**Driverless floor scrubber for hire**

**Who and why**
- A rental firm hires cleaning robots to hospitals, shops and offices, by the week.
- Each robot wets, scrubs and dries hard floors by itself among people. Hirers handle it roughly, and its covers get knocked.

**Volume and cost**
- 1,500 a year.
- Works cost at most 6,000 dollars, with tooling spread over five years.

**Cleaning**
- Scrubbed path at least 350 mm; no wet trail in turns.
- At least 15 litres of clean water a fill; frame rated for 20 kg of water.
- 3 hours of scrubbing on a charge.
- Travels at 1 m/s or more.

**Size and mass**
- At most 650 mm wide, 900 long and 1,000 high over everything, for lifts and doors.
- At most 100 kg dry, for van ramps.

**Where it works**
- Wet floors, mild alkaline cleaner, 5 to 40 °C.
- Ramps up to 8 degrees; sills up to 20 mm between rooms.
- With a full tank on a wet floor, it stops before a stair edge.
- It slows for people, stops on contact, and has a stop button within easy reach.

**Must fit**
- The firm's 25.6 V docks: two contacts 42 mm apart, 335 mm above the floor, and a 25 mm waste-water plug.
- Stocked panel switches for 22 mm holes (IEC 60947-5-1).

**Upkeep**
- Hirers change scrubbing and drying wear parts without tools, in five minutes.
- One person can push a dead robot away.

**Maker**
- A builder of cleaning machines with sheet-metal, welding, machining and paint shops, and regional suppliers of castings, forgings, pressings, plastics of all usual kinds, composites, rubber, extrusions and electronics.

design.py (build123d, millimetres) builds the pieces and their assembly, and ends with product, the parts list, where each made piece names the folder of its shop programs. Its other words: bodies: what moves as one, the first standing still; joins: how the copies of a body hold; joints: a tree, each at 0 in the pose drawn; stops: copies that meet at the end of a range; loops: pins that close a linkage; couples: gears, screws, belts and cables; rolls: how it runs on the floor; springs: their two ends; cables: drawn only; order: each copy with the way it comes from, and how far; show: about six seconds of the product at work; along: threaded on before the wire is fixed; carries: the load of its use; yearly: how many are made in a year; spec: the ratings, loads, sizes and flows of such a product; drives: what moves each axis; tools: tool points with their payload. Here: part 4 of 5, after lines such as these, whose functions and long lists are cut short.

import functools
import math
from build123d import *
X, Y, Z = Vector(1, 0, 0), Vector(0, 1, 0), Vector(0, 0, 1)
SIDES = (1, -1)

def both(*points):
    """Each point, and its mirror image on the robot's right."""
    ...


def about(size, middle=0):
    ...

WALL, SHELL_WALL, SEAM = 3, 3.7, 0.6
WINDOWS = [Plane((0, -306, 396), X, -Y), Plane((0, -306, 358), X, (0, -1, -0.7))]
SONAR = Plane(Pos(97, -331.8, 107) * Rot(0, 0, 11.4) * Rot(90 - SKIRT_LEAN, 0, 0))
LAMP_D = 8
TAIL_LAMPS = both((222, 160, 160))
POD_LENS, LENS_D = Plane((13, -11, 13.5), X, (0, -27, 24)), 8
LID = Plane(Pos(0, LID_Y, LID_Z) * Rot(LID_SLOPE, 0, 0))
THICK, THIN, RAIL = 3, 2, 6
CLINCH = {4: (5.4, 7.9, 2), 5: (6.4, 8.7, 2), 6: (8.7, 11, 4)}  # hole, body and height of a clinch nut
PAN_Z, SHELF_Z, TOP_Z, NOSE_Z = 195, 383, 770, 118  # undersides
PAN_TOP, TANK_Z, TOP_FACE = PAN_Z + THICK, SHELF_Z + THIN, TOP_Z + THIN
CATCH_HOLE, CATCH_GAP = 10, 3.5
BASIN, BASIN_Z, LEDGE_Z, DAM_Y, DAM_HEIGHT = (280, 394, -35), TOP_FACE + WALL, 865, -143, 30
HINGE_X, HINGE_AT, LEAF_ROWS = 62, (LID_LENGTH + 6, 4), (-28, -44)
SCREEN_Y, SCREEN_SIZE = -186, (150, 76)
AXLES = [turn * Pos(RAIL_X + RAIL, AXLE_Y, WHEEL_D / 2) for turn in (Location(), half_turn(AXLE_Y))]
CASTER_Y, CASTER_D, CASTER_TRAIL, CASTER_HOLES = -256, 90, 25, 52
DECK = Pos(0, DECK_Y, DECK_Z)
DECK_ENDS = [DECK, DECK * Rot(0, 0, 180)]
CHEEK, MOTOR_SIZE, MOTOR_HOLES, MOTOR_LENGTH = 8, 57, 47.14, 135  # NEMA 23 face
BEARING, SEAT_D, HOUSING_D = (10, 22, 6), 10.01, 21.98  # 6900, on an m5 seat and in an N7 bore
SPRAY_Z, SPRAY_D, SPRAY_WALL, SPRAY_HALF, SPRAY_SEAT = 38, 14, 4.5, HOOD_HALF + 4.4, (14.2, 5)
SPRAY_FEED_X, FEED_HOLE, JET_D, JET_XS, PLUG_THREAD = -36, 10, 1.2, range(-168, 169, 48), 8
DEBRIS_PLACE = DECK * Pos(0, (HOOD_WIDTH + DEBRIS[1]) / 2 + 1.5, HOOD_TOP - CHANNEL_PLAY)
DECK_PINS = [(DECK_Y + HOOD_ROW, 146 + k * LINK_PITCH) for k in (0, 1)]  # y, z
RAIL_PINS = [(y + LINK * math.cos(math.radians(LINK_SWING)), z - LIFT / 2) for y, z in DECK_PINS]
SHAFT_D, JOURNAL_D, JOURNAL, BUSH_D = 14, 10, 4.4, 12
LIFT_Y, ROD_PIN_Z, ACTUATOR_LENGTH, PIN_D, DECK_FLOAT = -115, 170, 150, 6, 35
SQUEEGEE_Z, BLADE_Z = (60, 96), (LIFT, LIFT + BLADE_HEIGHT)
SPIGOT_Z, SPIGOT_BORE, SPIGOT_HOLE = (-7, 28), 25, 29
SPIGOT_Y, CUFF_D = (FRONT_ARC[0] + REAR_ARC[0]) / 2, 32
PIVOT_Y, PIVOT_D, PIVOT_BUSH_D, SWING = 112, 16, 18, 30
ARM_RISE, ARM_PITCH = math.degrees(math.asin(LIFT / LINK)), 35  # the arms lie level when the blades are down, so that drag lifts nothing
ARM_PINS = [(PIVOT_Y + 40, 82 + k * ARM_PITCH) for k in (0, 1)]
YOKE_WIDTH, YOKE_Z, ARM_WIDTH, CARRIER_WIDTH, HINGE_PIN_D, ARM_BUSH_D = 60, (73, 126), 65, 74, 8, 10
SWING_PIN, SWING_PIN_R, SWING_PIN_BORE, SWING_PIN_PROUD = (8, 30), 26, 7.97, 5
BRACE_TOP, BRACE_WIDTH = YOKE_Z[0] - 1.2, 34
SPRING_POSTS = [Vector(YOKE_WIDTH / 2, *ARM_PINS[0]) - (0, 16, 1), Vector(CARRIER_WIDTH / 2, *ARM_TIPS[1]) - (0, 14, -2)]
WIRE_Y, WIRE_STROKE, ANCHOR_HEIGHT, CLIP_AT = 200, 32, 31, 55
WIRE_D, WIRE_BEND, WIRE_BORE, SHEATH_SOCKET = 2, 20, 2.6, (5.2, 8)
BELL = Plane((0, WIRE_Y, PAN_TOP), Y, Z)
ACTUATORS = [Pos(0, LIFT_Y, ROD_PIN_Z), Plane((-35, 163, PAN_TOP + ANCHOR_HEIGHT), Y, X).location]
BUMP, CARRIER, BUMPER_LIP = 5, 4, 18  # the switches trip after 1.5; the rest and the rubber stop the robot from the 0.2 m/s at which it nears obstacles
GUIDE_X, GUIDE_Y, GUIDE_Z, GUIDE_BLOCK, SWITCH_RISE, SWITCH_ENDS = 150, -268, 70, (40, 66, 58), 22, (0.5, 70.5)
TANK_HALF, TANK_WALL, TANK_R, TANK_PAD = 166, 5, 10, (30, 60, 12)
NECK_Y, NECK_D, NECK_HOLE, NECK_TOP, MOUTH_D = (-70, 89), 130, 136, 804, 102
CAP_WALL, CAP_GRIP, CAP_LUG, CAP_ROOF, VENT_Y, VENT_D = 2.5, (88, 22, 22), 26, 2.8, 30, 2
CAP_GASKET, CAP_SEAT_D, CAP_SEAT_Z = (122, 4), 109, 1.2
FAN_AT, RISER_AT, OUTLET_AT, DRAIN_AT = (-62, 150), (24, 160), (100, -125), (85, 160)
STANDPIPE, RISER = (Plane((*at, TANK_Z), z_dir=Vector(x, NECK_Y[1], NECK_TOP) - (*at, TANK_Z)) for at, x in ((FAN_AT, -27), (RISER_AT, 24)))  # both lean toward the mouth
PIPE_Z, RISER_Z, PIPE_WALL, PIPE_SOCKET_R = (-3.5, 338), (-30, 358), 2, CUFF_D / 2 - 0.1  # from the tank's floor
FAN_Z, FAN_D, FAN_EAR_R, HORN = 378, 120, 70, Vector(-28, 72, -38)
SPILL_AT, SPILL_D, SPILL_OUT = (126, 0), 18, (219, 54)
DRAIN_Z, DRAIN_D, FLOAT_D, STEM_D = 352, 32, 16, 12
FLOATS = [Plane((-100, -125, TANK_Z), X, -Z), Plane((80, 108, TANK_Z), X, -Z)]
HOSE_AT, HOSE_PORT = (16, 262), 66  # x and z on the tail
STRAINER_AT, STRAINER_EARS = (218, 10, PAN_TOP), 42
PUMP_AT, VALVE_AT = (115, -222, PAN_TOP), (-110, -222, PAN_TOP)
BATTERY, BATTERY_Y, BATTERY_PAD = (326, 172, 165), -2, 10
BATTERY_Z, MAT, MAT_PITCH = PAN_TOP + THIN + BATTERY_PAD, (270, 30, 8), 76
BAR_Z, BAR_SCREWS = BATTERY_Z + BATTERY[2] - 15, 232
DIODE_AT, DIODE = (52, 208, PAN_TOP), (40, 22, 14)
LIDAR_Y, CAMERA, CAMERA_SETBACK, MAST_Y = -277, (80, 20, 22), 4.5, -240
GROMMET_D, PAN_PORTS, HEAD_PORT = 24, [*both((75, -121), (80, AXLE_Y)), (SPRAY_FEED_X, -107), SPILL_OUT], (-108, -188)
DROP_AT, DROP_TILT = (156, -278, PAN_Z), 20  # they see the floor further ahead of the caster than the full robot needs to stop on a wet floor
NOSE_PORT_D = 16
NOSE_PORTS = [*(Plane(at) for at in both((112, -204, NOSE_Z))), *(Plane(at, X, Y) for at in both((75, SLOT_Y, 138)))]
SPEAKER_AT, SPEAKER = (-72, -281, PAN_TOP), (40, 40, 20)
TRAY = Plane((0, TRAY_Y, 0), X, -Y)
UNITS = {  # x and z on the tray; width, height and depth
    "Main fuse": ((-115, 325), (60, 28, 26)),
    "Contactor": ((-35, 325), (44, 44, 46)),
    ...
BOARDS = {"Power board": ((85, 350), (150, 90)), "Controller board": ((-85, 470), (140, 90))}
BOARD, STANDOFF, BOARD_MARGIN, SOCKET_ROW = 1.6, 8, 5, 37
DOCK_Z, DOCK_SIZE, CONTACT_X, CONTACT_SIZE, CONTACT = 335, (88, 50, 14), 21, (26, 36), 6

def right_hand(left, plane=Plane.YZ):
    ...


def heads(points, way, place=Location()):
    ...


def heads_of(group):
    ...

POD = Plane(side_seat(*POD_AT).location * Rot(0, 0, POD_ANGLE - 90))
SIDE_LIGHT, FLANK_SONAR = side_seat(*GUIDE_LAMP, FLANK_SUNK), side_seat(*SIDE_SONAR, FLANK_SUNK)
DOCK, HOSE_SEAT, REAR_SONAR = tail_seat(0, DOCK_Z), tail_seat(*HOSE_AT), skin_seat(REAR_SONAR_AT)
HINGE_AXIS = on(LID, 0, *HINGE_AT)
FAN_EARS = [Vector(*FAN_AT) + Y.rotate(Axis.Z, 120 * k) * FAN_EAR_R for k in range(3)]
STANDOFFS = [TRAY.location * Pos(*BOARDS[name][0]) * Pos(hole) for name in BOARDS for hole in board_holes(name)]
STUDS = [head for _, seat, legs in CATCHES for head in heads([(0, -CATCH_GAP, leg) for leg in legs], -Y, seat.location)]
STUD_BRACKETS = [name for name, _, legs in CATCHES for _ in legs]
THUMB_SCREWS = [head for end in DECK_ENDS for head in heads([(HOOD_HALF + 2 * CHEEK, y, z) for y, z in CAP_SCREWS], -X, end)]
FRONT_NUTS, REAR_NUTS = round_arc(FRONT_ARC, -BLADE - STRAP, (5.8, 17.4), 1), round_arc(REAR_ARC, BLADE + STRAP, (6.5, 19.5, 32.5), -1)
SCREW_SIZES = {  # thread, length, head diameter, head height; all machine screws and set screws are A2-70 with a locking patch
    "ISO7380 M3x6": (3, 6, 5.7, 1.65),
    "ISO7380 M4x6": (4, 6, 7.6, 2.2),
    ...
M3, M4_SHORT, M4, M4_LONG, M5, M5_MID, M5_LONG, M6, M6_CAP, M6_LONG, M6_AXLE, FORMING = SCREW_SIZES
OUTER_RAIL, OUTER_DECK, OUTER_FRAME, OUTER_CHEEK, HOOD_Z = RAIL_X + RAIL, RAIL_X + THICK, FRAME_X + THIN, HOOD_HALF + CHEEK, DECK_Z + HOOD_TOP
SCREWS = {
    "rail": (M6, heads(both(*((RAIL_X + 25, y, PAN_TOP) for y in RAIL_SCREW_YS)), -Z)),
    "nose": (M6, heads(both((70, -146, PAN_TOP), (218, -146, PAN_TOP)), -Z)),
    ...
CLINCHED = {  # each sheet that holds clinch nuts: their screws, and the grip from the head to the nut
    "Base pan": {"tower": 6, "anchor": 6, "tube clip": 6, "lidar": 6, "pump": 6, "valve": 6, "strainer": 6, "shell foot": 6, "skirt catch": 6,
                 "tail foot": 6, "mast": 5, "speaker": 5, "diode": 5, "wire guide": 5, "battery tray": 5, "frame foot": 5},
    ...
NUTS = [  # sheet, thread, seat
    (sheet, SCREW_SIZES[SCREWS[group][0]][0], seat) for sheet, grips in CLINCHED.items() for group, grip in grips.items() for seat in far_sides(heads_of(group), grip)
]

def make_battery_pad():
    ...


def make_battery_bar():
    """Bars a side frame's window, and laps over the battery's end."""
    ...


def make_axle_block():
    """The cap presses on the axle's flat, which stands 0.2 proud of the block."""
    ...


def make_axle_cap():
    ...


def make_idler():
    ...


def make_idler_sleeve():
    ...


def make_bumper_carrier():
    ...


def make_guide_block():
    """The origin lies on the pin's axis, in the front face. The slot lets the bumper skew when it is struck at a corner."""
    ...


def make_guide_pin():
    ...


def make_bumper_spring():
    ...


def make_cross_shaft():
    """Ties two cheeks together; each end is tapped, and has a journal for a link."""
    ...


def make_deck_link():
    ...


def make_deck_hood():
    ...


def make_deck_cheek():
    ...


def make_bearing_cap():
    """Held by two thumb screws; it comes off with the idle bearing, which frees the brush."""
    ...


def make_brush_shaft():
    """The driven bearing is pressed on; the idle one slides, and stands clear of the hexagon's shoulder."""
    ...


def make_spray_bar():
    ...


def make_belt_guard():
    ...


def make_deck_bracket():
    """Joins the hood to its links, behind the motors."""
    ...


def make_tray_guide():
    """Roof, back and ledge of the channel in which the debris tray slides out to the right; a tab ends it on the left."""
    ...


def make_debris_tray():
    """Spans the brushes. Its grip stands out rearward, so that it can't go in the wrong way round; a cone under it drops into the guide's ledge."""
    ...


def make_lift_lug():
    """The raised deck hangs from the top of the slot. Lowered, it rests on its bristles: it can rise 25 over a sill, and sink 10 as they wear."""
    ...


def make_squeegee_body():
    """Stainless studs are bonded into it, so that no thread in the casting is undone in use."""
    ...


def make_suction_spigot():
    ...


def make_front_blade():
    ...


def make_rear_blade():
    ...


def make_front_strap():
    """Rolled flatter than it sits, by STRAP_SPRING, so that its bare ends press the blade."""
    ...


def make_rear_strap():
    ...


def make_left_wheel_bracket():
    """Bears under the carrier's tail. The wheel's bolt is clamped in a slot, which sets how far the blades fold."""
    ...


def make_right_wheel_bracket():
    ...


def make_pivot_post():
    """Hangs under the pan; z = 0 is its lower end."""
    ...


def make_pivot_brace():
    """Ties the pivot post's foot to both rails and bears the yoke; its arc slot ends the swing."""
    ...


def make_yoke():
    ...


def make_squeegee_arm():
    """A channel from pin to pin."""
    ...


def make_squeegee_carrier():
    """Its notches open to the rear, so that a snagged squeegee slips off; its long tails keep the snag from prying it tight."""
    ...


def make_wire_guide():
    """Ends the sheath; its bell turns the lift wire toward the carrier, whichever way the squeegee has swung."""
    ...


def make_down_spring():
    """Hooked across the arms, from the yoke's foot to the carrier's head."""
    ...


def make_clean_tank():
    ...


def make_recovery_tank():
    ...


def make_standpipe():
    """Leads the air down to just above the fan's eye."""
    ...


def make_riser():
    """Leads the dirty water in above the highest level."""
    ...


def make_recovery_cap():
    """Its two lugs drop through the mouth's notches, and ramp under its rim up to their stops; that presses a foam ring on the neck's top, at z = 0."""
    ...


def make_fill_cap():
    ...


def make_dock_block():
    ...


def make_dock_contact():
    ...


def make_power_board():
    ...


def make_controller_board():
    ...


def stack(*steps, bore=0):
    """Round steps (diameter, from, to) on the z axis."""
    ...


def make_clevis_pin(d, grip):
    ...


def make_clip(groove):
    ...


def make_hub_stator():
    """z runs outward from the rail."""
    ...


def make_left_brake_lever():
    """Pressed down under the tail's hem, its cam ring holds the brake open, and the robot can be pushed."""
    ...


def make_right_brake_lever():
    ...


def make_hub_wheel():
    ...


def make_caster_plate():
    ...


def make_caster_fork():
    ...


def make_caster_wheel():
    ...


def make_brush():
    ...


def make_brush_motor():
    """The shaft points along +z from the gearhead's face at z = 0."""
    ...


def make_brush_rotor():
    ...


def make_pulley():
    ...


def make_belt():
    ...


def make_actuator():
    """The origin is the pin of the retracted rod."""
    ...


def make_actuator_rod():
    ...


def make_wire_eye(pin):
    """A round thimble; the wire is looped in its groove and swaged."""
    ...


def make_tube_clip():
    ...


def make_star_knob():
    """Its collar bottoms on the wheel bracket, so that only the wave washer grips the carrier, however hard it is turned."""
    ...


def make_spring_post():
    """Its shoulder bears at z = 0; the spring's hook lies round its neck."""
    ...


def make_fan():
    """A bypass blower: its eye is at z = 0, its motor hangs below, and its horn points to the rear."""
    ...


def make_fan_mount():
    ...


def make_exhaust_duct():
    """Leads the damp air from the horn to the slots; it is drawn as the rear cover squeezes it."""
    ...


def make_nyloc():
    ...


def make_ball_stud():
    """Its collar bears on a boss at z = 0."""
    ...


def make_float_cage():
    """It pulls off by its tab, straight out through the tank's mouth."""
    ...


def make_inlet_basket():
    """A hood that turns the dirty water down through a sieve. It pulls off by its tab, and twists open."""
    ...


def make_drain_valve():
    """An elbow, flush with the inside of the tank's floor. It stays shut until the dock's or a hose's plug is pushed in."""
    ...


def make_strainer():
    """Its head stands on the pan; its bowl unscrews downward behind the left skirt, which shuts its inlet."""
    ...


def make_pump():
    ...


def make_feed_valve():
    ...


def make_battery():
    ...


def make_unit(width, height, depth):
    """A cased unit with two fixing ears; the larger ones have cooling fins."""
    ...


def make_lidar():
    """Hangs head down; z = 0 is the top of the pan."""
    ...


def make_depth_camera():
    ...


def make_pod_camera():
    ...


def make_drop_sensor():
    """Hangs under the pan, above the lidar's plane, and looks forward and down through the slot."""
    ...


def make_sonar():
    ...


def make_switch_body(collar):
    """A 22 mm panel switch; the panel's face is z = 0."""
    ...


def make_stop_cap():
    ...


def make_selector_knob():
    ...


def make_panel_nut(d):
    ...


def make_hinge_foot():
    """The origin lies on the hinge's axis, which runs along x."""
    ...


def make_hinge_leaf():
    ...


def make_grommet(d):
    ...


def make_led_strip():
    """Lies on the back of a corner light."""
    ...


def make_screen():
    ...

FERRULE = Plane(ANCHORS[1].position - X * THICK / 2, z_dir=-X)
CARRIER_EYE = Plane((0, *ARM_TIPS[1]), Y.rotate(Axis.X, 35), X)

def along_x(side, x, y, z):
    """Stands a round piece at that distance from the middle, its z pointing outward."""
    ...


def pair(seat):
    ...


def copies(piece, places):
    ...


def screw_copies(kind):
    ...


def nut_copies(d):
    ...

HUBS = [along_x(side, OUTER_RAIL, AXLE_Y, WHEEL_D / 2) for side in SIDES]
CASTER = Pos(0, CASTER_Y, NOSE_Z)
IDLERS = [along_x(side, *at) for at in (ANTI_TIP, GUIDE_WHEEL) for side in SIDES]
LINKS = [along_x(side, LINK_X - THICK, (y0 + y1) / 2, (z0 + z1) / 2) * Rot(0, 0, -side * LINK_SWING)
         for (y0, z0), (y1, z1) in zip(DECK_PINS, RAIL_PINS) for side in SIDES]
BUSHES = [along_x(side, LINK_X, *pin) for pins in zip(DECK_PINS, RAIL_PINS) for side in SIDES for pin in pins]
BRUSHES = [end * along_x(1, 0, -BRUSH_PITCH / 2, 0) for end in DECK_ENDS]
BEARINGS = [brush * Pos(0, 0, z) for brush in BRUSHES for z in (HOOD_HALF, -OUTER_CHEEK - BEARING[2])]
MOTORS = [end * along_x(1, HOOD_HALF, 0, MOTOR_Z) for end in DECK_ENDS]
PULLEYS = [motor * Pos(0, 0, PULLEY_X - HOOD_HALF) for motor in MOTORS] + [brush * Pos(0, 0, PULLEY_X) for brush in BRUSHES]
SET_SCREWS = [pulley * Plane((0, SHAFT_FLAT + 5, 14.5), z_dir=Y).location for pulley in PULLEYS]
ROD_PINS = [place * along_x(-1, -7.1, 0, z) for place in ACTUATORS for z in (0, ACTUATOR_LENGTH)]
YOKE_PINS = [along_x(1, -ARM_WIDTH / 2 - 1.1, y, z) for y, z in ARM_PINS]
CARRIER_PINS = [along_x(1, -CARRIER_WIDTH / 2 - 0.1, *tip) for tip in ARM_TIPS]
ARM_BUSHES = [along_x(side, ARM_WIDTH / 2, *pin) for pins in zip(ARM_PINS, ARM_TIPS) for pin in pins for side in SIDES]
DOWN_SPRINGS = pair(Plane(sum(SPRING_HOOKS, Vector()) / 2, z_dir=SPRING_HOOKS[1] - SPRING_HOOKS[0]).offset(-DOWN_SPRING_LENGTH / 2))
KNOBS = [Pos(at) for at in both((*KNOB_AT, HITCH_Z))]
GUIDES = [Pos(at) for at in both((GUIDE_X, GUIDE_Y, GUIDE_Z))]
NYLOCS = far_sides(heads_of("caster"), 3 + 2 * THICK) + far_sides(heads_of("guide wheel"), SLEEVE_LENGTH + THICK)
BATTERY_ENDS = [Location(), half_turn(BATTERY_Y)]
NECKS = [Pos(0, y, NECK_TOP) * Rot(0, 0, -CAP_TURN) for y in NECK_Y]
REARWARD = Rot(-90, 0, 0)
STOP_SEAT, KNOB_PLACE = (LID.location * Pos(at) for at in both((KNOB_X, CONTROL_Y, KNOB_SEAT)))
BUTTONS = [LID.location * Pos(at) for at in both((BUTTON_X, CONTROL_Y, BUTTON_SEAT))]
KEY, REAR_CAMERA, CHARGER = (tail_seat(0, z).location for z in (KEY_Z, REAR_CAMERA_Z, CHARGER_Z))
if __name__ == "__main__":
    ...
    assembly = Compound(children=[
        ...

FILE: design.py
        *copies(make_battery_pad(), [Pos(0, y, PAN_TOP + THIN) for y in about(MAT_PITCH, BATTERY_Y)]),  # Battery pad
        *copies(make_battery_bar(), BATTERY_ENDS),  # Battery bar
        *copies(make_axle_block(), AXLES),  # Axle block
        *copies(make_axle_cap(), AXLES),  # Axle cap
        *copies(make_idler(), [place * Pos(0, 0, 0.5) for place in IDLERS]),  # Idler
        *copies(make_idler_sleeve(), IDLERS),  # Idler sleeve
        make_bumper_carrier(),  # Bumper carrier-1
        *copies(make_guide_block(), GUIDES),  # Guide block
        *copies(make_guide_pin(), [place * Pos(0, -BUMP, 0) * REARWARD for place in GUIDES]),  # Guide pin
        *copies(make_bumper_spring(), [place * Pos(0, -BUMP, 0) * REARWARD for place in GUIDES]),  # Bumper spring
        *copies(make_cross_shaft(), [along_x(1, 0, *pin) for pin in RAIL_PINS + DECK_PINS]),  # Cross shaft
        *copies(make_deck_link(), LINKS),  # Deck link
        DECK * make_deck_hood(),  # Deck hood-1
        *copies(make_deck_cheek(), DECK_ENDS),  # Deck cheek
        *copies(make_bearing_cap(), DECK_ENDS),  # Bearing cap
        *copies(make_brush_shaft(), BRUSHES),  # Brush shaft
        DECK * Pos(0, 0, SPRAY_Z) * make_spray_bar(),  # Spray bar-1
        *copies(make_belt_guard(), DECK_ENDS),  # Belt guard
        make_deck_bracket(),  # Deck bracket-1
        DEBRIS_PLACE * make_tray_guide(),  # Tray guide-1
        DEBRIS_PLACE * make_debris_tray(),  # Debris tray-1
        ACTUATORS[0] * make_lift_lug(),  # Lift lug-1
        make_squeegee_body(),  # Squeegee body-1
        Pos(0, SPIGOT_Y, SQUEEGEE_Z[1]) * make_suction_spigot(),  # Suction spigot-1
        make_front_blade(),  # Front blade-1
        make_rear_blade(),  # Rear blade-1
        make_front_strap(),  # Front strap-1
        make_rear_strap(),  # Rear strap-1
        make_left_wheel_bracket(),  # Left wheel bracket-1
        make_right_wheel_bracket(),  # Right wheel bracket-1
        Pos(0, PIVOT_Y, BRACE_TOP) * make_pivot_post(),  # Pivot post-1
        make_pivot_brace(),  # Pivot brace-1
        Pos(0, PIVOT_Y, YOKE_Z[0]) * make_yoke(),  # Yoke-1
        *copies(make_squeegee_arm(), [Pos(0, *pin) * Rot(ARM_RISE, 0, 0) for pin in ARM_PINS]),  # Squeegee arm
        make_squeegee_carrier(),  # Squeegee carrier-1
        BELL.location * make_wire_guide(),  # Wire guide-1
        *copies(make_down_spring(), DOWN_SPRINGS),  # Down spring
        make_clean_tank(),  # Clean tank-1
        make_recovery_tank(),  # Recovery tank-1
        STANDPIPE.offset(PIPE_Z[0]).location * make_standpipe(),  # Standpipe-1
        RISER.offset(RISER_Z[0]).location * make_riser(),  # Riser-1
        NECKS[0] * make_fill_cap(),  # Fill cap-1
        NECKS[1] * make_recovery_cap(),  # Recovery cap-1
        DOCK.location * make_dock_block(),  # Dock block-1
        *copies(make_dock_contact(), [DOCK.location * Pos(at) for at in both((CONTACT_X, 0, DOCK_SIZE[2]))]),  # Dock contact
        TRAY.location * Pos(*BOARDS["Power board"][0], STANDOFF) * make_power_board(),  # Power board-1
        TRAY.location * Pos(*BOARDS["Controller board"][0], STANDOFF) * make_controller_board(),  # Controller board-1
        *copies(make_hub_stator(), HUBS),  # Hub stator
        *copies(make_hub_wheel(), HUBS),  # Hub wheel
        HUBS[0] * make_left_brake_lever(),  # Left brake lever-1
        HUBS[1] * make_right_brake_lever(),  # Right brake lever-1
        CASTER * make_caster_plate(),  # Caster plate-1
        CASTER * make_caster_fork(),  # Caster fork-1
        along_x(1, 0, CASTER_Y + CASTER_TRAIL, CASTER_D / 2) * make_caster_wheel(),  # Caster wheel-1
        *copies(stack((BUSH_D, -THICK, 0), (18, 0, 1), bore=JOURNAL_D + 0.04), BUSHES),  # Link bush
        *copies(stack((PIVOT_BUSH_D, -11, 0), (24, 0, 1), bore=PIVOT_D + 0.04), heads([(0, PIVOT_Y, YOKE_Z[1])], -Z) + heads([(0, PIVOT_Y, YOKE_Z[0])], Z)),  # Pivot bush
        *copies(stack((ARM_BUSH_D, -THIN, 0), (15, 0, 1), bore=HINGE_PIN_D + 0.04), ARM_BUSHES),  # Arm bush
        *copies(make_brush(), [place * Pos(0, 0, -CHEEK / 2) for place in BRUSHES]),  # Brush
        *copies(stack((13.8, 0, BEARING[2]), bore=BEARING[0]), BEARINGS),  # Inner ring
        *copies(stack((BEARING[1], 0, BEARING[2]), bore=14.2), BEARINGS),  # Outer ring
        *copies(make_brush_motor(), MOTORS),  # Brush motor
        *copies(make_brush_rotor(), MOTORS),  # Brush rotor
        *copies(make_pulley(), PULLEYS[:2]),  # Motor pulley
        *copies(make_pulley(), PULLEYS[2:]),  # Brush pulley
        *copies(stack((4, -5, 0)), SET_SCREWS),  # Set screw
        *copies(make_belt(), DECK_ENDS),  # Belt
        DECK * Pos(SPRAY_FEED_X, 0, SPRAY_Z + SPRAY_D / 2) * stack((5, -SPRAY_WALL, 0), (9, 0, 20), (14, 20, 36), bore=2.5),  # Feed fitting-1
        *copies(stack((6, -6, 0)), [DECK * along_x(side, SPRAY_HALF, 0, SPRAY_Z) for side in SIDES]),  # Bar plug
        *copies(stack((5, -14, 0), (10, 0, 7.5), (20, 7.5, 11.5)), THUMB_SCREWS),  # Thumb screw
        *copies(make_actuator(), ACTUATORS),  # Actuator
        *copies(make_actuator_rod(), ACTUATORS),  # Actuator rod
        *copies(make_clevis_pin(PIN_D, 14.2), ROD_PINS),  # Rod pin
        *copies(make_clip(5), [place * Pos(0, 0, 14.22) for place in ROD_PINS]),  # Rod clip
        *copies(make_clevis_pin(HINGE_PIN_D, ARM_WIDTH + 2.2), YOKE_PINS),  # Yoke pin
        *copies(make_clevis_pin(HINGE_PIN_D, CARRIER_WIDTH + 0.2), CARRIER_PINS),  # Carrier pin
        *copies(make_clip(6), [pin * Pos(0, 0, grip + 0.22) for pins, grip in ((YOKE_PINS, ARM_WIDTH + 2), (CARRIER_PINS, CARRIER_WIDTH)) for pin in pins]),  # Arm clip
        ACTUATORS[1] * Pos(0, 0, CLIP_AT) * make_tube_clip(),  # Tube clip-1
        ACTUATORS[1] * Plane((0, 0, 0), -Y, X).location * make_wire_eye(PIN_D),  # Rod eye-1
        CARRIER_EYE.location * make_wire_eye(HINGE_PIN_D),  # Carrier eye-1
        *copies(stack((11, 1.6, ARM_WIDTH / 2 - THIN - 0.1), bore=HINGE_PIN_D + 0.2), [along_x(side, *CARRIER_EYE.origin) for side in SIDES]),  # Eye spacer
        FERRULE.location * stack((PIN_D + 0.4, -5, 0), (9, 0, 12), bore=WIRE_BORE),  # Ferrule-1
        Pos(0, PIVOT_Y + SWING_PIN_R, YOKE_Z[0] - SWING_PIN_PROUD) * stack((SWING_PIN[0], 0, SWING_PIN[1])),  # Swing pin-1
        *copies(make_star_knob(), KNOBS),  # Star knob
        *copies(stack((6, -25, 0)), [place * Pos(0, 0, 15) for place in KNOBS]),  # Knob stud
        *copies(stack((16, 0, 0.5), bore=8.4), [place * Pos(0, 0, THICK) for place in KNOBS]),  # Wave washer
        *copies(stack((4, -16, 0)), [seat * Pos(0, 0, 6) for seat in FRONT_NUTS + REAR_NUTS]),  # Blade stud
        *copies(stack((8, 0, 5.2), (16, 5.2, 9.2), bore=4), FRONT_NUTS + REAR_NUTS),  # Thumb nut
        *copies(make_spring_post(), [along_x(side, *post) for post in SPRING_POSTS for side in SIDES]),  # Spring post
        *copies(stack((12, -1, 0), bore=4.3), heads_of("bumper")),  # Bumper washer
        Pos(*FAN_AT, FAN_Z) * make_fan(),  # Fan-1
        Pos(*FAN_AT, FAN_Z) * stack((60, 0, 10), bore=38),  # Fan gasket-1
        *copies(make_fan_mount(), [Pos(ear + Z * SHELF_Z) for ear in FAN_EARS]),  # Fan mount
        *copies(stack((4, 0, 6)), heads([ear + Z * TANK_Z for ear in FAN_EARS], Z)),  # Fan stud
        make_exhaust_duct(),  # Exhaust duct-1
        *copies(stack((40, 0, 20), bore=CUFF_D - 1), [Pos(0, SPIGOT_Y, SQUEEGEE_Z[1] + SPIGOT_Z[1] - 20), RISER.offset(RISER_Z[0]).location]),  # Hose cuff
        STANDPIPE.offset(PIPE_Z[1]).location * make_float_cage(),  # Float cage-1
        RISER.offset(RISER_Z[1]).location * make_inlet_basket(),  # Inlet basket-1
        Pos(*DRAIN_AT, TANK_Z) * make_drain_valve(),  # Drain valve-1
        Pos(*OUTLET_AT, TANK_Z) * stack((STEM_D, -2, TANK_WALL + 1), (STEM_D + 0.8, TANK_WALL + 1, TANK_WALL + 2), (20, -6, -2), (10, -22, -6), bore=6),  # Tank outlet-1
        Pos(STRAINER_AT) * make_strainer(),  # Strainer-1
        FLOATS[0].location * stack((11, -50, -10), (8, -10, 0), (STEM_D + 0.8, -7, -6), (STEM_D, -6, 2), (24, 2, 8), (10, 8, 17)),  # Low level switch-1
        FLOATS[1].location * stack((11, -330, -300), (8, -300, 0), (STEM_D + 0.8, -7, -6), (STEM_D, -6, 2), (24, 2, 8), (10, 8, 17)),  # High level switch-1
        *copies(stack((FLOAT_D, -TANK_WALL, 0), (22, 0, 2), bore=STEM_D - 0.7), heads([(*OUTLET_AT, TANK_Z), *(seat.origin for seat in FLOATS)], Z)),  # Port seal
        *copies(stack((CAP_GASKET[0], CAP_ROOF - CAP_GASKET[1], CAP_ROOF), bore=CAP_SEAT_D - 1), NECKS),  # Seal ring
        *copies(Box(*TANK_PAD), [Pos(at) for y in NECK_Y for at in both((100, y, TOP_Z - TANK_PAD[2] / 2))]),  # Tank pad
        *copies(stack((NECK_HOLE, -THIN - WALL, 0), (NECK_HOLE + 6, 0, 5), bore=NECK_D - 1.8), [Pos(0, y, BASIN_Z) for y in NECK_Y]),  # Neck collar
        Pos(PUMP_AT) * make_pump(),  # Pump-1
        Pos(VALVE_AT) * make_feed_valve(),  # Feed valve-1
        Pos(0, BATTERY_Y, BATTERY_Z) * make_battery(),  # Battery-1
        *copies(stack((20, BATTERY[0] / 2 - OUTER_FRAME - 0.5, 0)), [along_x(side, OUTER_FRAME, BATTERY_Y, BAR_Z) for side in SIDES]),  # Battery buffer
        Pos(DIODE_AT) * make_unit(*DIODE),  # Charge diode-1
        TRAY.location * Pos(*UNITS["Main fuse"][0]) * make_unit(*UNITS["Main fuse"][1]),  # Main fuse-1
        TRAY.location * Pos(*UNITS["Contactor"][0]) * make_unit(*UNITS["Contactor"][1]),  # Contactor-1
        TRAY.location * Pos(*UNITS["Wheel drive"][0]) * make_unit(*UNITS["Wheel drive"][1]),  # Wheel drive-1
        TRAY.location * Pos(*UNITS["Brush drive"][0]) * make_unit(*UNITS["Brush drive"][1]),  # Brush drive-1
        TRAY.location * Pos(*UNITS["Computer"][0]) * make_unit(*UNITS["Computer"][1]),  # Computer-1
        TRAY.location * Pos(*UNITS["Safety relay"][0]) * make_unit(*UNITS["Safety relay"][1]),  # Safety relay-1
        TRAY.location * Pos(*UNITS["Converter"][0]) * make_unit(*UNITS["Converter"][1]),  # Converter-1
        TRAY.location * Pos(*UNITS["Precharge"][0]) * make_unit(*UNITS["Precharge"][1]),  # Precharge-1
        TRAY.location * Pos(*UNITS["Radio"][0]) * make_unit(*UNITS["Radio"][1]),  # Radio-1
        Pos(SPEAKER_AT) * Rot(0, 0, 90) * make_unit(*SPEAKER),  # Speaker-1
        *copies(stack((4.2, 0, STANDOFF + THIN), bore=3), [place * Pos(0, 0, -THIN) for place in STANDOFFS]),  # Standoff
        *nut_copies(4),  # Clinch nut M4
        *nut_copies(5),  # Clinch nut M5
        *nut_copies(6),  # Clinch nut M6
        *copies(stack((8, -1, 0), bore=4.3), heads_of("terminal")),  # Cable lug
        *copies(make_nyloc(), [seat.location for seat in NYLOCS]),  # Nyloc
        *copies(make_ball_stud(), STUDS),  # Ball stud
        *copies(make_grommet(CATCH_HOLE), [stud * Pos(0, 0, CATCH_GAP + THICK) * Rot(180, 0, 0) for stud in STUDS]),  # Catch grommet
        Pos(*HEAD_PORT, BASIN_Z) * stack((21.2, -WALL - 2, -WALL), (20, -WALL, 0), (26, 0, 8), bore=12),  # Basin grommet-1
        Pos(*SPILL_AT, BASIN_Z) * stack((SPILL_D - 1, -20, -WALL - 1.5), (SPILL_D + 1, -WALL - 1.5, -WALL), (SPILL_D, -WALL, 0), (SPILL_D + 5, 0, 1), bore=14),  # Spill outlet-1
        *copies(stack((9, 0, 0.8), bore=4.3), [head * Pos(0, 0, -0.8) for head in heads_of("top deck")]),  # Sealing washer
        *copies(make_grommet(GROMMET_D), [Pos(*at, PAN_Z) for at in PAN_PORTS]),  # Grommet
        *copies(make_grommet(NOSE_PORT_D), [port.location for port in NOSE_PORTS]),  # Nose grommet
        HOSE_SEAT.offset(-WALL).location * make_grommet(HOSE_PORT),  # Hose grommet-1
        Pos(0, LIDAR_Y, PAN_TOP) * make_lidar(),  # Lidar-1
        *copies(make_depth_camera(), [window.offset(-CAMERA_SETBACK).location for window in WINDOWS]),  # Depth camera
        *copies(make_pod_camera(), pair(Plane(POD.location * POD_LENS.location))),  # Pod camera
        *copies(make_drop_sensor(), map(Pos, both(DROP_AT))),  # Drop sensor
        *copies(make_sonar(), pair(SONAR)),  # Sonar
        *copies(make_sonar(), pair(FLANK_SONAR)),  # Side sonar
        *copies(make_sonar(), pair(REAR_SONAR)),  # Rear sonar
        REAR_CAMERA * stack((22, -20, 0), (28, 0, 3), (14, 3, 5)),  # Rear camera-1
        CHARGER * stack((22, -16, 0), (30, 0, 3), (24, 3, 9)),  # Charger inlet-1
        *copies(stack((8, *SWITCH_ENDS)), [place * Pos(0, 0, SWITCH_RISE) * REARWARD for place in GUIDES]),  # Bumper switch
        *copies(make_panel_nut(8), [place * Pos(0, GUIDE_BLOCK[1] + 4, SWITCH_RISE) * REARWARD for place in GUIDES]),  # Lock nut
        make_led_strip(),  # Left LED strip-1
        right_hand(make_led_strip()),  # Right LED strip-1
        *copies(stack((LAMP_D + 0.4, -WALL - 0.3, -0.3), (11, -14, -WALL - 0.3)), pair(SIDE_LIGHT)),  # Side lamp
        *copies(stack((14, -12, 20), (11, 20, 22)), [Pos(at) * REARWARD for at in TAIL_LAMPS]),  # Tail lamp
        KEY * stack((22, -24, 0), (28, 0, 4), (16, 4, 8)),  # Key switch-1
        Pos(0, SCREEN_Y, BASIN_Z) * make_screen(),  # Screen-1
        STOP_SEAT * make_switch_body(38),  # Stop switch-1
        STOP_SEAT * make_stop_cap(),  # Stop cap-1
        KNOB_PLACE * make_switch_body(30),  # Selector switch-1
        KNOB_PLACE * make_selector_knob(),  # Selector knob-1
        *copies(stack((16, -22, 0), (18.5, 0, 1.6), (12, 1.6, 2.4)), BUTTONS),  # Button
        *copies(make_panel_nut(22), [place * Pos(0, 0, -WALL) for place in (STOP_SEAT, KNOB_PLACE, KEY, REAR_CAMERA, CHARGER)]),  # Switch nut
        *copies(make_panel_nut(16), [place * Pos(0, 0, -WALL) for place in BUTTONS]),  # Button nut
        *copies(make_hinge_foot(), [Pos(HINGE_AXIS + X * side * HINGE_X) for side in SIDES]),  # Hinge foot
        *copies(make_hinge_leaf(), [LID.location * Pos(at) for at in both((HINGE_X, *HINGE_AT))]),  # Hinge leaf
        *screw_copies(M3),  # Screw M3x6
        *screw_copies(M4_SHORT),  # Screw M4x6
        *screw_copies(M4),  # Screw M4x8
        *screw_copies(M4_LONG),  # Screw M4x10
        *screw_copies(M5),  # Screw M5x8
        *screw_copies(M5_MID),  # Screw M5x10
        *screw_copies(M5_LONG),  # Screw M5x16
        *screw_copies(M6),  # Screw M6x10
        *screw_copies(M6_CAP),  # Screw M6x16
        *screw_copies(M6_LONG),  # Screw M6x25
        *screw_copies(M6_AXLE),  # Screw M6x30
        *screw_copies(FORMING),  # Screw 4.2x13
    ])


# ---- The product
def screw_name(kind):
    return "Screw " + kind.split()[1]


def screws(*groups):
    """The copies of these groups of screws, each with the way that it comes from."""
    counts, found = dict.fromkeys(SCREW_SIZES, 0), {}
    for group, (kind, places) in SCREWS.items():
        for head in places:
            counts[kind] += 1
            if group in groups:
                found[f"{screw_name(kind)}-{counts[kind]}"] = Plane(head).z_dir * (SCREW_SIZES[kind][1] + 1)
    return found


def nuts(sheet):
    """The clinch nuts of a sheet, each with the way that it comes from."""
    counts, found = dict.fromkeys(CLINCH, 0), {}
    for holder, d, seat in NUTS:
        counts[d] += 1
        if holder == sheet:
            found[f"Clinch nut M{d}-{counts[d]}"] = seat.z_dir * 5
    return found


def each(name, *numbers):
    return [f"{name}-{number}" for number in numbers]


def put(names, way=None, travel=40, **words):
    step = {"put": [names] if isinstance(names, str) else list(names), **words}
    return step if way is None else {**step, "from": list(way), "travel": travel}

def by_way(found):
    """One step for all the copies that come from the same way."""
    ways = {}
    for name, way in found.items():
        ways.setdefault(tuple(round(v, 4) for v in way), []).append(name)
    return [put(names, Vector(way).normalized(), round(Vector(way).length)) for way, names in ways.items()]


def fasten(*groups):
    return by_way(screws(*groups))


def group(name, *steps):
    return {"group": name, "steps": list(steps)}


def hinge(name, base, moves, at, axis=X, **words):
    return {"name": name, "type": "hinge", "on": base, "moves": moves, "at": list(at), "axis": list(axis), **words}


def slide(name, base, moves, at, axis, travel, **words):
    return {**hinge(name, base, moves, at, axis, range=[0, travel], **words), "type": "slide"}


def thread(d, pitch, start, end, male=False):
    return {"male": male, "d": d, "pitch": pitch, "from": list(start), "to": list(end)}


def bought(name, grams, finish="black plastic", **words):
    return {"bought": name, "grams": grams, "finish": finish, **words}


WHITE, GRAPHITE, BLUE, STEEL = "#eef0f4 plastic", "#252223 plastic", "#3f6dff plastic", "stainless steel"
MADE = [
    ("PC-ABS", WHITE, "Front shell, Fascia, Left skirt, Right skirt, Rear cover, Handle"),
    ("PC-ABS", GRAPHITE, "Left flank, Right flank, Top deck, Lid"),
    ("acrylic", "#050507 plastic", "Visor, Sensor window"),
    ("ABS", "black plastic", "Left pod, Right pod, Belt guard"),
    ("acrylic", BLUE, "Left corner light, Right corner light"),
    ("acrylic", "#3c4470 plastic", "Side light"),
    ("rubber EPDM", "black rubber", "Bumper, Battery pad"),
    ("rubber NR", "#9c1626 rubber", "Front blade, Rear blade"),
    ("mild steel S235", "black paint", "Left rail, Right rail"),
    ("structural steel S355", "black paint", "Base pan, Nose, Left keel, Right keel, Tower, Anchor, Bumper carrier"),
    ("structural steel S355", "black paint", "Left frame, Right frame, Left handle arm, Right handle arm, Tank shelf, Top plate"),
    ("structural steel S355", "zinc steel", "Electronics tray, Cover bracket, Catch bracket, Skirt bracket, Skirt post, Camera mast, Battery tray, Battery bar, Axle cap"),
    ("aluminium 6061-T6", "aluminium", "Axle block, Deck cheek, Bearing cap, Yoke, Suction spigot"),
    ("aluminium 6063-T6", "aluminium", "Deck hood"),
    ("aluminium A356", "grey paint", "Squeegee body"),
    ("acetal (POM)", "grey plastic", "Idler, Guide block, Wire guide"),
    ("stainless steel 303", STEEL, "Idler sleeve, Guide pin, Cross shaft, Brush shaft, Pivot post"),
    ("stainless steel 304", STEEL, "Bumper spring, Deck link, Spray bar, Deck bracket, Lift lug, Front strap, Rear strap, Pivot brace"),
    ("stainless steel 304", STEEL, "Left wheel bracket, Right wheel bracket, Squeegee arm, Squeegee carrier, Down spring, Tray guide"),
    ("HDPE", "#b9c4cc plastic", "Clean tank, Recovery tank, Standpipe, Riser"),
    ("PP", "#2f62a8 plastic", "Fill cap, Recovery cap, Debris tray"),
    ("PA6-GF30 V0", "black plastic", "Dock block"),
    ("copper", "nickel", "Dock contact"),
    ("FR4", "green plastic", "Power board, Controller board"),
]
HUB = "hub servo motor 160 mm 24 V 150 W with encoder, sealed bearings and 20 Nm spring-applied brake with latching hand release"
SWIVEL = "swivel castor 90 mm with polyurethane wheel"
BRUSH_MOTOR = "brushless gear motor 57 mm 24 V 110 W, planetary 4:1, 750 rpm, with Hall sensors, IP65"
BRUSH_BEARING = "ball bearing 6900 C4, 10 x 22 x 6, stainless, with two contact seals"  # its two press fits take up the wide clearance
LINEAR = "linear actuator 24 V 400 N, 50 stroke, self-locking lead screw with adjustable limit switches and a long fork"
STOP = "emergency stop button 22 mm, two NC contacts, twist release"
SELECTOR = "rotary selector switch 22 mm with detents"
FRICTION = "torque hinge 2.5 Nm"
BARREL_22 = [thread(22, 1, (0, 0, 0), (0, 0, -14), True)]
BOUGHT = {
    "Hub stator": bought(HUB, 1900, "steel"),
    "Hub wheel": bought(HUB, 1500, "dark grey rubber"),
    "Left brake lever": bought(HUB, 60, "red paint"),
    "Right brake lever": bought(HUB, 60, "red paint"),
    "Caster plate": bought(SWIVEL, 150, "zinc steel"),
    "Caster fork": bought(SWIVEL, 330, "zinc steel"),
    "Caster wheel": bought(SWIVEL, 180, "grey plastic"),
    "Link bush": bought("flanged plain bush 10 x 12 x 4", 0.4, material="acetal (POM)"),
    "Pivot bush": bought("flanged plain bush 16 x 18 x 12", 1.2, material="acetal (POM)"),
    "Arm bush": bought("flanged plain bush 8 x 10 x 3", 0.3, material="acetal (POM)"),
    "Brush": bought("nylon roller brush 70 x 410, 12 hexagon bore", 450, "#d8d2b8 plastic"),
    "Inner ring": bought(BRUSH_BEARING, 3, STEEL),
    "Outer ring": bought(BRUSH_BEARING, 7, STEEL),
    "Brush motor": bought(BRUSH_MOTOR, 1200, "black paint", threads=[thread(4, 0.7, (x, y, 0), (x, y, -8)) for x in about(MOTOR_HOLES) for y in about(MOTOR_HOLES)]),
    "Brush rotor": bought(BRUSH_MOTOR, 280, "steel"),
    **{name: bought("timing pulley 20-5GT-09, 10 bore", 24, "aluminium", threads=[thread(4, 0.7, (0, 10, 14.5), (0, 4, 14.5))]) for name in ("Motor pulley", "Brush pulley")},
    "Set screw": {"bought": "ISO4026 M4x5", "finish": STEEL},
    "Belt": bought("timing belt 280-5GT-9", 10, "black rubber", material="rubber CR"),
    "Feed fitting": bought("push-in fitting M5 for 8 mm tube, long stem, sealant on its thread", 14, "nickel", threads=[thread(5, 0.8, (0, 0, 0), (0, 0, -SPRAY_WALL), True)]),
    "Bar plug": {"bought": "ISO4026 M6x6", "finish": STEEL},
    "Thumb screw": bought("knurled thumb screw DIN 464 M5x14, stainless", 16, STEEL, threads=[thread(5, 0.8, (0, 0, 0), (0, 0, -14), True)]),
    "Actuator": bought(LINEAR, 480, "aluminium"),
    "Actuator rod": bought(LINEAR, 80, STEEL),
    "Rod pin": bought("grooved clevis pin 6 x 14, stainless", 5, STEEL),
    "Rod clip": {"bought": "DIN6799 5", "finish": STEEL},
    "Yoke pin": bought("grooved clevis pin 8 x 67, stainless", 28, STEEL),
    "Carrier pin": bought("grooved clevis pin 8 x 74, stainless", 31, STEEL),
    "Arm clip": {"bought": "DIN6799 6", "finish": STEEL},
    "Tube clip": bought("pipe saddle 20 mm", 11, material="PP"),
    "Rod eye": bought("round thimble, 6 mm bore, for 2 mm wire rope", 1.7, STEEL),
    "Carrier eye": bought("round thimble, 8 mm bore, for 2 mm wire rope", 2.1, STEEL),
    "Eye spacer": bought("spacer tube 8.2 x 11, cut to length", 1.7, material="acetal (POM)"),
    "Ferrule": bought("stepped ferrule for 5 mm Bowden sheath", 1, material="acetal (POM)"),
    "Swing pin": {"bought": "ISO2338 8x30", "finish": STEEL},
    "Star knob": bought("star knob 32 with protruding stainless M6 bush", 18, threads=[thread(6, 1, (0, 0, 0), (0, 0, 20))]),
    "Knob stud": {"bought": "ISO4026 M6x25", "finish": STEEL},
    "Wave washer": {"bought": "DIN137 M8", "finish": STEEL},
    "Blade stud": {"bought": "ISO4026 M4x16", "finish": STEEL},
    "Thumb nut": {"bought": "DIN466 M4", "finish": STEEL},
    "Spring post": bought("anchor post M4 for extension springs, stainless", 5, STEEL, threads=[thread(4, 0.7, (0, 0, 0), (0, 0, -4), True)]),
    "Bumper washer": bought("large washer ISO 7093 M4, stainless", 0.8, STEEL),
    "Fan": bought("brushless bypass vacuum blower 24 V 250 W 15 kPa with CAN driver", 1300),
    "Fan gasket": bought("self-adhesive foam ring 60 x 38 x 10", 3, "black foam", material="foam"),
    "Fan mount": bought("rubber bobbin mount 15 x 15 M4", 7, "black rubber", threads=[thread(4, 0.7, (0, 0, 0), (0, 0, -6)), thread(4, 0.7, (0, 0, -15), (0, 0, -9))]),
    "Fan stud": {"bought": "STUD M4x6"},
    "Exhaust duct": bought("closed-cell foam sleeve 58 mm", 4, "black foam", material="foam"),
    "Hose cuff": bought("hose cuff 32 mm, moulded on the suction hose", 11, "black rubber", material="rubber EPDM"),
    "Float cage": bought("ball float shut-off with foam air filter, O-ring slip collar for 32 mm pipe, 20 N pull-off", 35, material="PP"),
    "Inlet basket": bought("inlet sieve with twist-off hood, O-ring slip collar for 32 mm pipe, 20 N pull-off", 35, material="PP"),
    "Drain valve": bought("self-sealing elbow hose coupling 25 mm with PE welding spigot", 70, material="HDPE"),
    "Tank outlet": bought("push-in tank nipple 12 mm for 8 mm tube", 3, material="PP"),
    "Strainer": bought("bowl strainer 80 mesh with self-closing inlet", 45, material="PP"),
    "Low level switch": bought("reed float switch 50 mm", 15, material="PP"),
    "High level switch": bought("reed float switch 330 mm", 35, material="PP"),
    "Seal ring": bought("soft closed-cell EPDM foam ring 122 x 108 x 4", 2, "black foam", material="foam"),
    "Tank pad": bought("self-adhesive foam pad 30 x 60 x 12", 3, "black foam", material="foam"),
    "Sealing washer": {"bought": "NYLON M4"},
    "Port seal": bought("top-hat grommet 12 x 16 EPDM", 1, "black rubber", material="rubber EPDM"),
    "Neck collar": bought("top-hat pipe seal 130 mm EPDM", 26, "black rubber", material="rubber EPDM"),
    "Pump": bought("diaphragm pump 24 V 12 W 0.5 l/min", 380),
    "Feed valve": bought("solenoid valve 24 V 4 W normally closed", 120),
    "Battery": bought("LiFePO4 battery pack 25.6 V 60 Ah with BMS protection and thermistor", 13500, "#27446e plastic"),
    "Battery buffer": bought("self-adhesive rubber buffer 20 x 15.5", 6, "black rubber", material="rubber EPDM"),
    "Charge diode": bought("potted ideal diode module 60 V 30 A, two inputs", 35),
    "Main fuse": bought("MIDI fuse 60 A 58 V in holder", 50),
    "Contactor": bought("DC contactor 80 A with mirror contact, coil 24 V 2 W", 190),
    "Precharge": bought("precharge module 24 V, relay and 22 ohm PTC", 20),
    "Wheel drive": bought("dual servo drive 24 V 2 x 15 A, 30 A peak, brake outputs, safe torque off, CAN", 420, "black paint"),
    "Brush drive": bought("dual brushless drive 24 V 2 x 10 A, CAN", 320, "black paint"),
    "Computer": bought("fanless computer 12 V 25 W with inertial unit", 950, "aluminium"),
    "Safety relay": bought("configurable safety relay 24 V, eight inputs, two safe outputs, reset and feedback loop", 130, "yellow plastic"),
    "Converter": bought("DC converter 24 V to 12 V 5 A", 130, "aluminium"),
    "Radio": bought("4G and WiFi router 12 V 3 W", 90),
    "Speaker": bought("speaker 8 ohm 3 W in box", 40),
    "Standoff": {"bought": "STANDOFF M3x10"},
    **{f"Clinch nut M{d}": {"bought": f"CLINCH M{d}"} for d in CLINCH},
    "Cable lug": bought("ring terminal M4 for 4 mm2, tinned copper", 0.4, "nickel", material="copper"),
    "Nyloc": {"bought": "ISO7040 M6", "finish": STEEL},
    "Ball stud": bought("ball stud 7 mm with 4.2 thread-forming shank, stainless", 5, STEEL, threads=[thread(4.2, -1.4, (0, 0, 0), (0, 0, -9), True)]),
    "Catch grommet": bought("grommet for a 7 mm ball stud, 40 N pull-out", 1, "black rubber", material="rubber EPDM"),
    "Basin grommet": bought("sealing sleeve 20 mm for five cables", 4, "black rubber", material="rubber EPDM"),
    "Spill outlet": bought("push-in drain nipple, 14 mm bore", 3, "black rubber", material="rubber EPDM"),
    "Grommet": bought("cable grommet 24 mm", 2, "black rubber", material="rubber EPDM"),
    "Nose grommet": bought("cable grommet 16 mm", 1, "black rubber", material="rubber EPDM"),
    "Hose grommet": bought("open grommet 66 mm", 5, "black rubber", material="rubber EPDM"),
    "Lidar": bought("planar lidar 25 m, 12 V 3 W, Ethernet", 240, "#173a3c plastic"),
    "Depth camera": bought("depth camera USB 3, 5 V 2 W", 60, threads=[thread(3, 0.5, (side * 40, 0, -14), (side * 34, 0, -14)) for side in SIDES]),
    "Pod camera": bought("time-of-flight camera module USB, 5 V 1 W", 5, "#20262c plastic"),
    "Drop sensor": bought("time-of-flight drop sensor 24 V, 1 m, output on while it sees the floor", 15, threads=[thread(4, 0.7, (x, 0, 0), (x, 0, -10)) for x in about(18)]),
    "Sonar": bought("ultrasonic sensor 5 V in rubber sleeve", 9, WHITE, material="rubber EPDM"),
    "Side sonar": bought("ultrasonic sensor 5 V in black rubber sleeve", 9, "black rubber", material="rubber EPDM"),
    "Rear sonar": bought("ultrasonic sensor 5 V, RS-485, in rubber sleeve", 9, WHITE, material="rubber EPDM"),
    "Rear camera": bought("wide-angle time-of-flight camera 22 mm, USB, 5 V 1 W", 20, "#20262c plastic", threads=BARREL_22),
    "Charger inlet": bought("two-pole panel connector 22 mm 30 A with cap", 20, threads=BARREL_22),
    "Bumper switch": bought("inductive proximity switch M8 x 70, 24 V, PNP, NC, 4 mm range", 20, "nickel", threads=[thread(8, 1, *((0, 0, z) for z in SWITCH_ENDS), True)]),
    "Lock nut": bought("lock nut M8x1", 2.5, "nickel", threads=[thread(8, 1, (0, 0, 0), (0, 0, -4))]),
    "Left LED strip": bought("self-adhesive LED strip 24 V 1 W blue", 5, "white plastic"),
    "Right LED strip": bought("self-adhesive LED strip 24 V 1 W blue, right", 5, "white plastic"),
    "Side lamp": bought("LED lamp 8 mm 24 V 0.5 W in rubber sleeve", 3, material="rubber EPDM"),
    "Tail lamp": bought("LED marker lamp 14 mm 24 V 0.5 W", 7, BLUE, material="PC"),
    "Key switch": bought("key switch 22 mm", 45, "chrome", threads=BARREL_22),
    "Screen": bought("touch screen 5.5 inch 5 V 3 W, IP65", 210),
    "Stop switch": bought(STOP, 40, "#e2c58a plastic", threads=BARREL_22),
    "Stop cap": bought(STOP, 8, "#b3202c plastic"),
    "Selector switch": bought(SELECTOR, 35, threads=BARREL_22),
    "Selector knob": bought(SELECTOR, 25, "aluminium"),
    "Button": bought("push button 16 mm, stainless", 14, STEEL, threads=[thread(16, 1, (0, 0, 0), (0, 0, -14), True)]),
    "Switch nut": bought("panel nut M22x1", 5, "nickel", threads=[thread(22, 1, (0, 0, 0), (0, 0, -4))]),
    "Button nut": bought("panel nut M16x1", 4, "nickel", threads=[thread(16, 1, (0, 0, 0), (0, 0, -4))]),
    "Hinge foot": bought(FRICTION, 28, "black paint"),
    "Hinge leaf": bought(FRICTION, 30, "black paint"),
    **{screw_name(kind): {"bought": kind, "finish": STEEL} for kind in SCREW_SIZES},
}
HANDS = ((1, X, "Left"), (2, -X, "Right"))
LINK_BODIES = ["lower left link", "lower right link", "upper left link", "upper right link"]
IDLER_BODIES = ["left anti-tip", "right anti-tip", "left guide wheel", "right guide wheel"]
BRUSH_BODIES = ["front brush", "rear brush"]
BLADE_WAYS = {n: Plane(seat).z_dir for n, seat in enumerate(FRONT_NUTS + REAR_NUTS, 1)}
PAN_GROMMETS = each("Grommet", *range(1, len(PAN_PORTS) + 1))

BODIES = {
    "frame": ["Base pan-1"],
    "left wheel": ["Hub wheel-1"],
    "right wheel": ["Hub wheel-2"],
    **{f"{hand.lower()} brake lever": [f"{hand} brake lever-1"] for _, _, hand in HANDS},
    "caster fork": ["Caster fork-1"],
    "caster wheel": ["Caster wheel-1"],
    **{name: [f"Idler-{n}"] for n, name in enumerate(IDLER_BODIES, 1)},
    **{name: [f"Deck link-{n}", *each("Link bush", 2 * n - 1, 2 * n)] for n, name in enumerate(LINK_BODIES, 1)},
    "deck": ["Deck hood-1", "Deck bracket-1", "Spray bar-1", "Feed fitting-1", "Tray guide-1", "Debris tray-1", "Lift lug-1", *each("Cross shaft", 3, 4),
             *(copy for name in ("Deck cheek", "Bearing cap", "Bar plug", "Brush motor", "Belt", "Belt guard") for copy in each(name, 1, 2)),
             *each("Outer ring", 1, 2, 3, 4), *each("Thumb screw", 1, 2, 3, 4), *screws("deck shaft", "deck bracket", "tray guide", "lift lug", "hood", "motor", "guard")],
    **{name: [f"Brush shaft-{n}", f"Brush-{n}", f"Brush pulley-{n}", f"Set screw-{n + 2}", *each("Inner ring", 2 * n - 1, 2 * n)] for n, name in enumerate(BRUSH_BODIES, 1)},
    **{f"{name} rotor": [f"Brush rotor-{n}", f"Motor pulley-{n}", f"Set screw-{n}"] for n, name in enumerate(BRUSH_BODIES, 1)},
    "deck actuator": ["Actuator-1", "Rod pin-2", "Rod clip-2"],
    "deck rod": ["Actuator rod-1", "Rod pin-1", "Rod clip-1"],
    "squeegee rod": ["Actuator rod-2", "Rod pin-3", "Rod clip-3", "Rod eye-1"],
    "yoke": ["Yoke-1", "Swing pin-1", *each("Pivot bush", 1, 2), *each("Yoke pin", 1, 2), *each("Arm clip", 1, 2), *each("Spring post", 1, 2), *each("Down spring", 1, 2)],
    "lower arm": ["Squeegee arm-1", *each("Arm bush", 1, 2, 3, 4)],
    "upper arm": ["Squeegee arm-2", *each("Arm bush", 5, 6, 7, 8)],
    "squeegee": ["Squeegee carrier-1", "Squeegee body-1", "Suction spigot-1", "Front blade-1", "Rear blade-1", "Front strap-1", "Rear strap-1",
                 "Left wheel bracket-1", "Right wheel bracket-1", *each("Idler sleeve", 3, 4), *each("Star knob", 1, 2), *each("Carrier pin", 1, 2),
                 "Carrier eye-1", "Hose cuff-1", *each("Eye spacer", 1, 2), *each("Arm clip", 3, 4), *each("Nyloc", 5, 6),
                 *each("Knob stud", 1, 2), *each("Wave washer", 1, 2), *each("Spring post", 3, 4), *each("Blade stud", *BLADE_WAYS), *each("Thumb nut", *BLADE_WAYS),
                 *screws("guide bracket", "guide wheel")],
    "bumper": ["Bumper carrier-1", "Bumper-1", *each("Guide pin", 1, 2), *each("Bumper washer", *range(1, 9)), *screws("guide pin", "bumper")],
    "lid": ["Lid-1", "Stop switch-1", "Selector switch-1", *each("Button", 1, 2), *each("Switch nut", 1, 2), *each("Button nut", 1, 2),
            *each("Hinge leaf", 1, 2), *screws("hinge leaf")],
    "stop cap": ["Stop cap-1"],
    "selector": ["Selector knob-1"],
    "fill cap": ["Fill cap-1", "Seal ring-1"],
    "recovery cap": ["Recovery cap-1", "Seal ring-2"],
}

JOINS = [
    # Plastic bushes are sold oversize and drawn at the size of their bores; each is captive behind its flange
    *([f"Link bush-{n}", f"Deck link-{(n + 1) // 2}", "press"] for n in range(1, 9)),
    *([f"Arm bush-{n}", f"Squeegee arm-{(n + 3) // 4}", "press"] for n in range(1, 9)),
    *([f"Pivot bush-{n}", "Yoke-1", "press"] for n in (1, 2)),
    # Clinched into bare holes, which are masked against the powder
    *([nut, f"{sheet}-1", "press"] for sheet in CLINCHED for nut in nuts(sheet)),
    *([f"Standoff-{n}", "Electronics tray-1", "press"] for n in range(1, 9)),
    *([f"Fan stud-{n}", "Tank shelf-1", "press"] for n in range(1, 4)),
    # Grommets and sleeves are pushed in until a lip springs out behind the wall
    *([copy, "Base pan-1", "press"] for copy in PAN_GROMMETS),
    ["Hose grommet-1", "Rear cover-1", "press"],
    *([f"Nose grommet-{n}", "Nose-1", "press"] for n in range(1, 5)),
    *([f"Catch grommet-{n}", bracket, "press"] for n, bracket in enumerate(STUD_BRACKETS, 1)),
    *([copy, "Top deck-1", "press"] for copy in ("Basin grommet-1", "Spill outlet-1")),
    *([f"Ball stud-{n}", f"Catch grommet-{n}", "snap"] for n in range(1, len(STUDS) + 1)),
    *(join for n, _, hand in HANDS for join in (
        [f"Inner ring-{2 * n - 1}", f"Brush shaft-{n}", "press"],
        [f"Outer ring-{2 * n - 1}", f"Deck cheek-{n}", "press"],
        [f"Outer ring-{2 * n}", f"Bearing cap-{3 - n}", "press"],
        [f"Bar plug-{n}", "Spray bar-1", "glue"],  # thread sealant
        [f"{hand} corner light-1", "Fascia-1", "glue"],
        [f"{hand} LED strip-1", f"{hand} corner light-1", "glue"],
        [f"Side light-{n}", f"{hand} flank-1", "glue"],
        [f"Side lamp-{n}", f"{hand} flank-1", "press"],
        [f"Sonar-{n}", "Fascia-1", "press"],
        [f"Rear sonar-{n}", "Rear cover-1", "press"],
        [f"Side sonar-{n}", f"{hand} flank-1", "press"],
        [f"Pod camera-{n}", f"{hand} pod-1", "glue"],
        [f"Sensor window-{n}", "Front shell-1", "glue"],
        [f"Tail lamp-{n}", "Rear cover-1", "glue"],
        [f"Battery pad-{n}", "Battery tray-1", "glue"],
        [f"Battery buffer-{n}", f"Battery bar-{n}", "glue"],
    )),
    *([copy, "Recovery tank-1", "weld"] for copy in ("Standpipe-1", "Riser-1", "Drain valve-1")),  # hot gas
    ["Swing pin-1", "Yoke-1", "press"],
    ["Ferrule-1", "Anchor-2", "press"],
    ["Debris tray-1", "Tray guide-1", "rests"],
    *([stud, "Squeegee body-1", "glue"] for stud in (*each("Blade stud", *BLADE_WAYS), *each("Knob stud", 1, 2))),  # stud lock, which also seals the thread
    ["Suction spigot-1", "Squeegee body-1", "glue"],
    ["Fan gasket-1", "Fan-1", "glue"],
    ["Exhaust duct-1", "Fan-1", "glue"],
    ["Float cage-1", "Standpipe-1", "press"],
    ["Inlet basket-1", "Riser-1", "press"],
    ["Hose cuff-1", "Suction spigot-1", "press"],
    ["Hose cuff-2", "Riser-1", "press"],
    *([copy, f"Port seal-{n}", "press"] for n, copy in enumerate(("Tank outlet-1", "Low level switch-1", "High level switch-1"), 1)),
    *([copy, "Clean tank-1", "press"] for copy in ("Port seal-1", "Port seal-2", "Neck collar-1")),
    *([copy, "Recovery tank-1", "press"] for copy in ("Port seal-3", "Neck collar-2")),
    ["Seal ring-1", "Fill cap-1", "press"],  # stretched over its seat
    ["Seal ring-2", "Recovery cap-1", "press"],
    *([f"Tank pad-{n}", "Top plate-1", "glue"] for n in range(1, 5)),
]
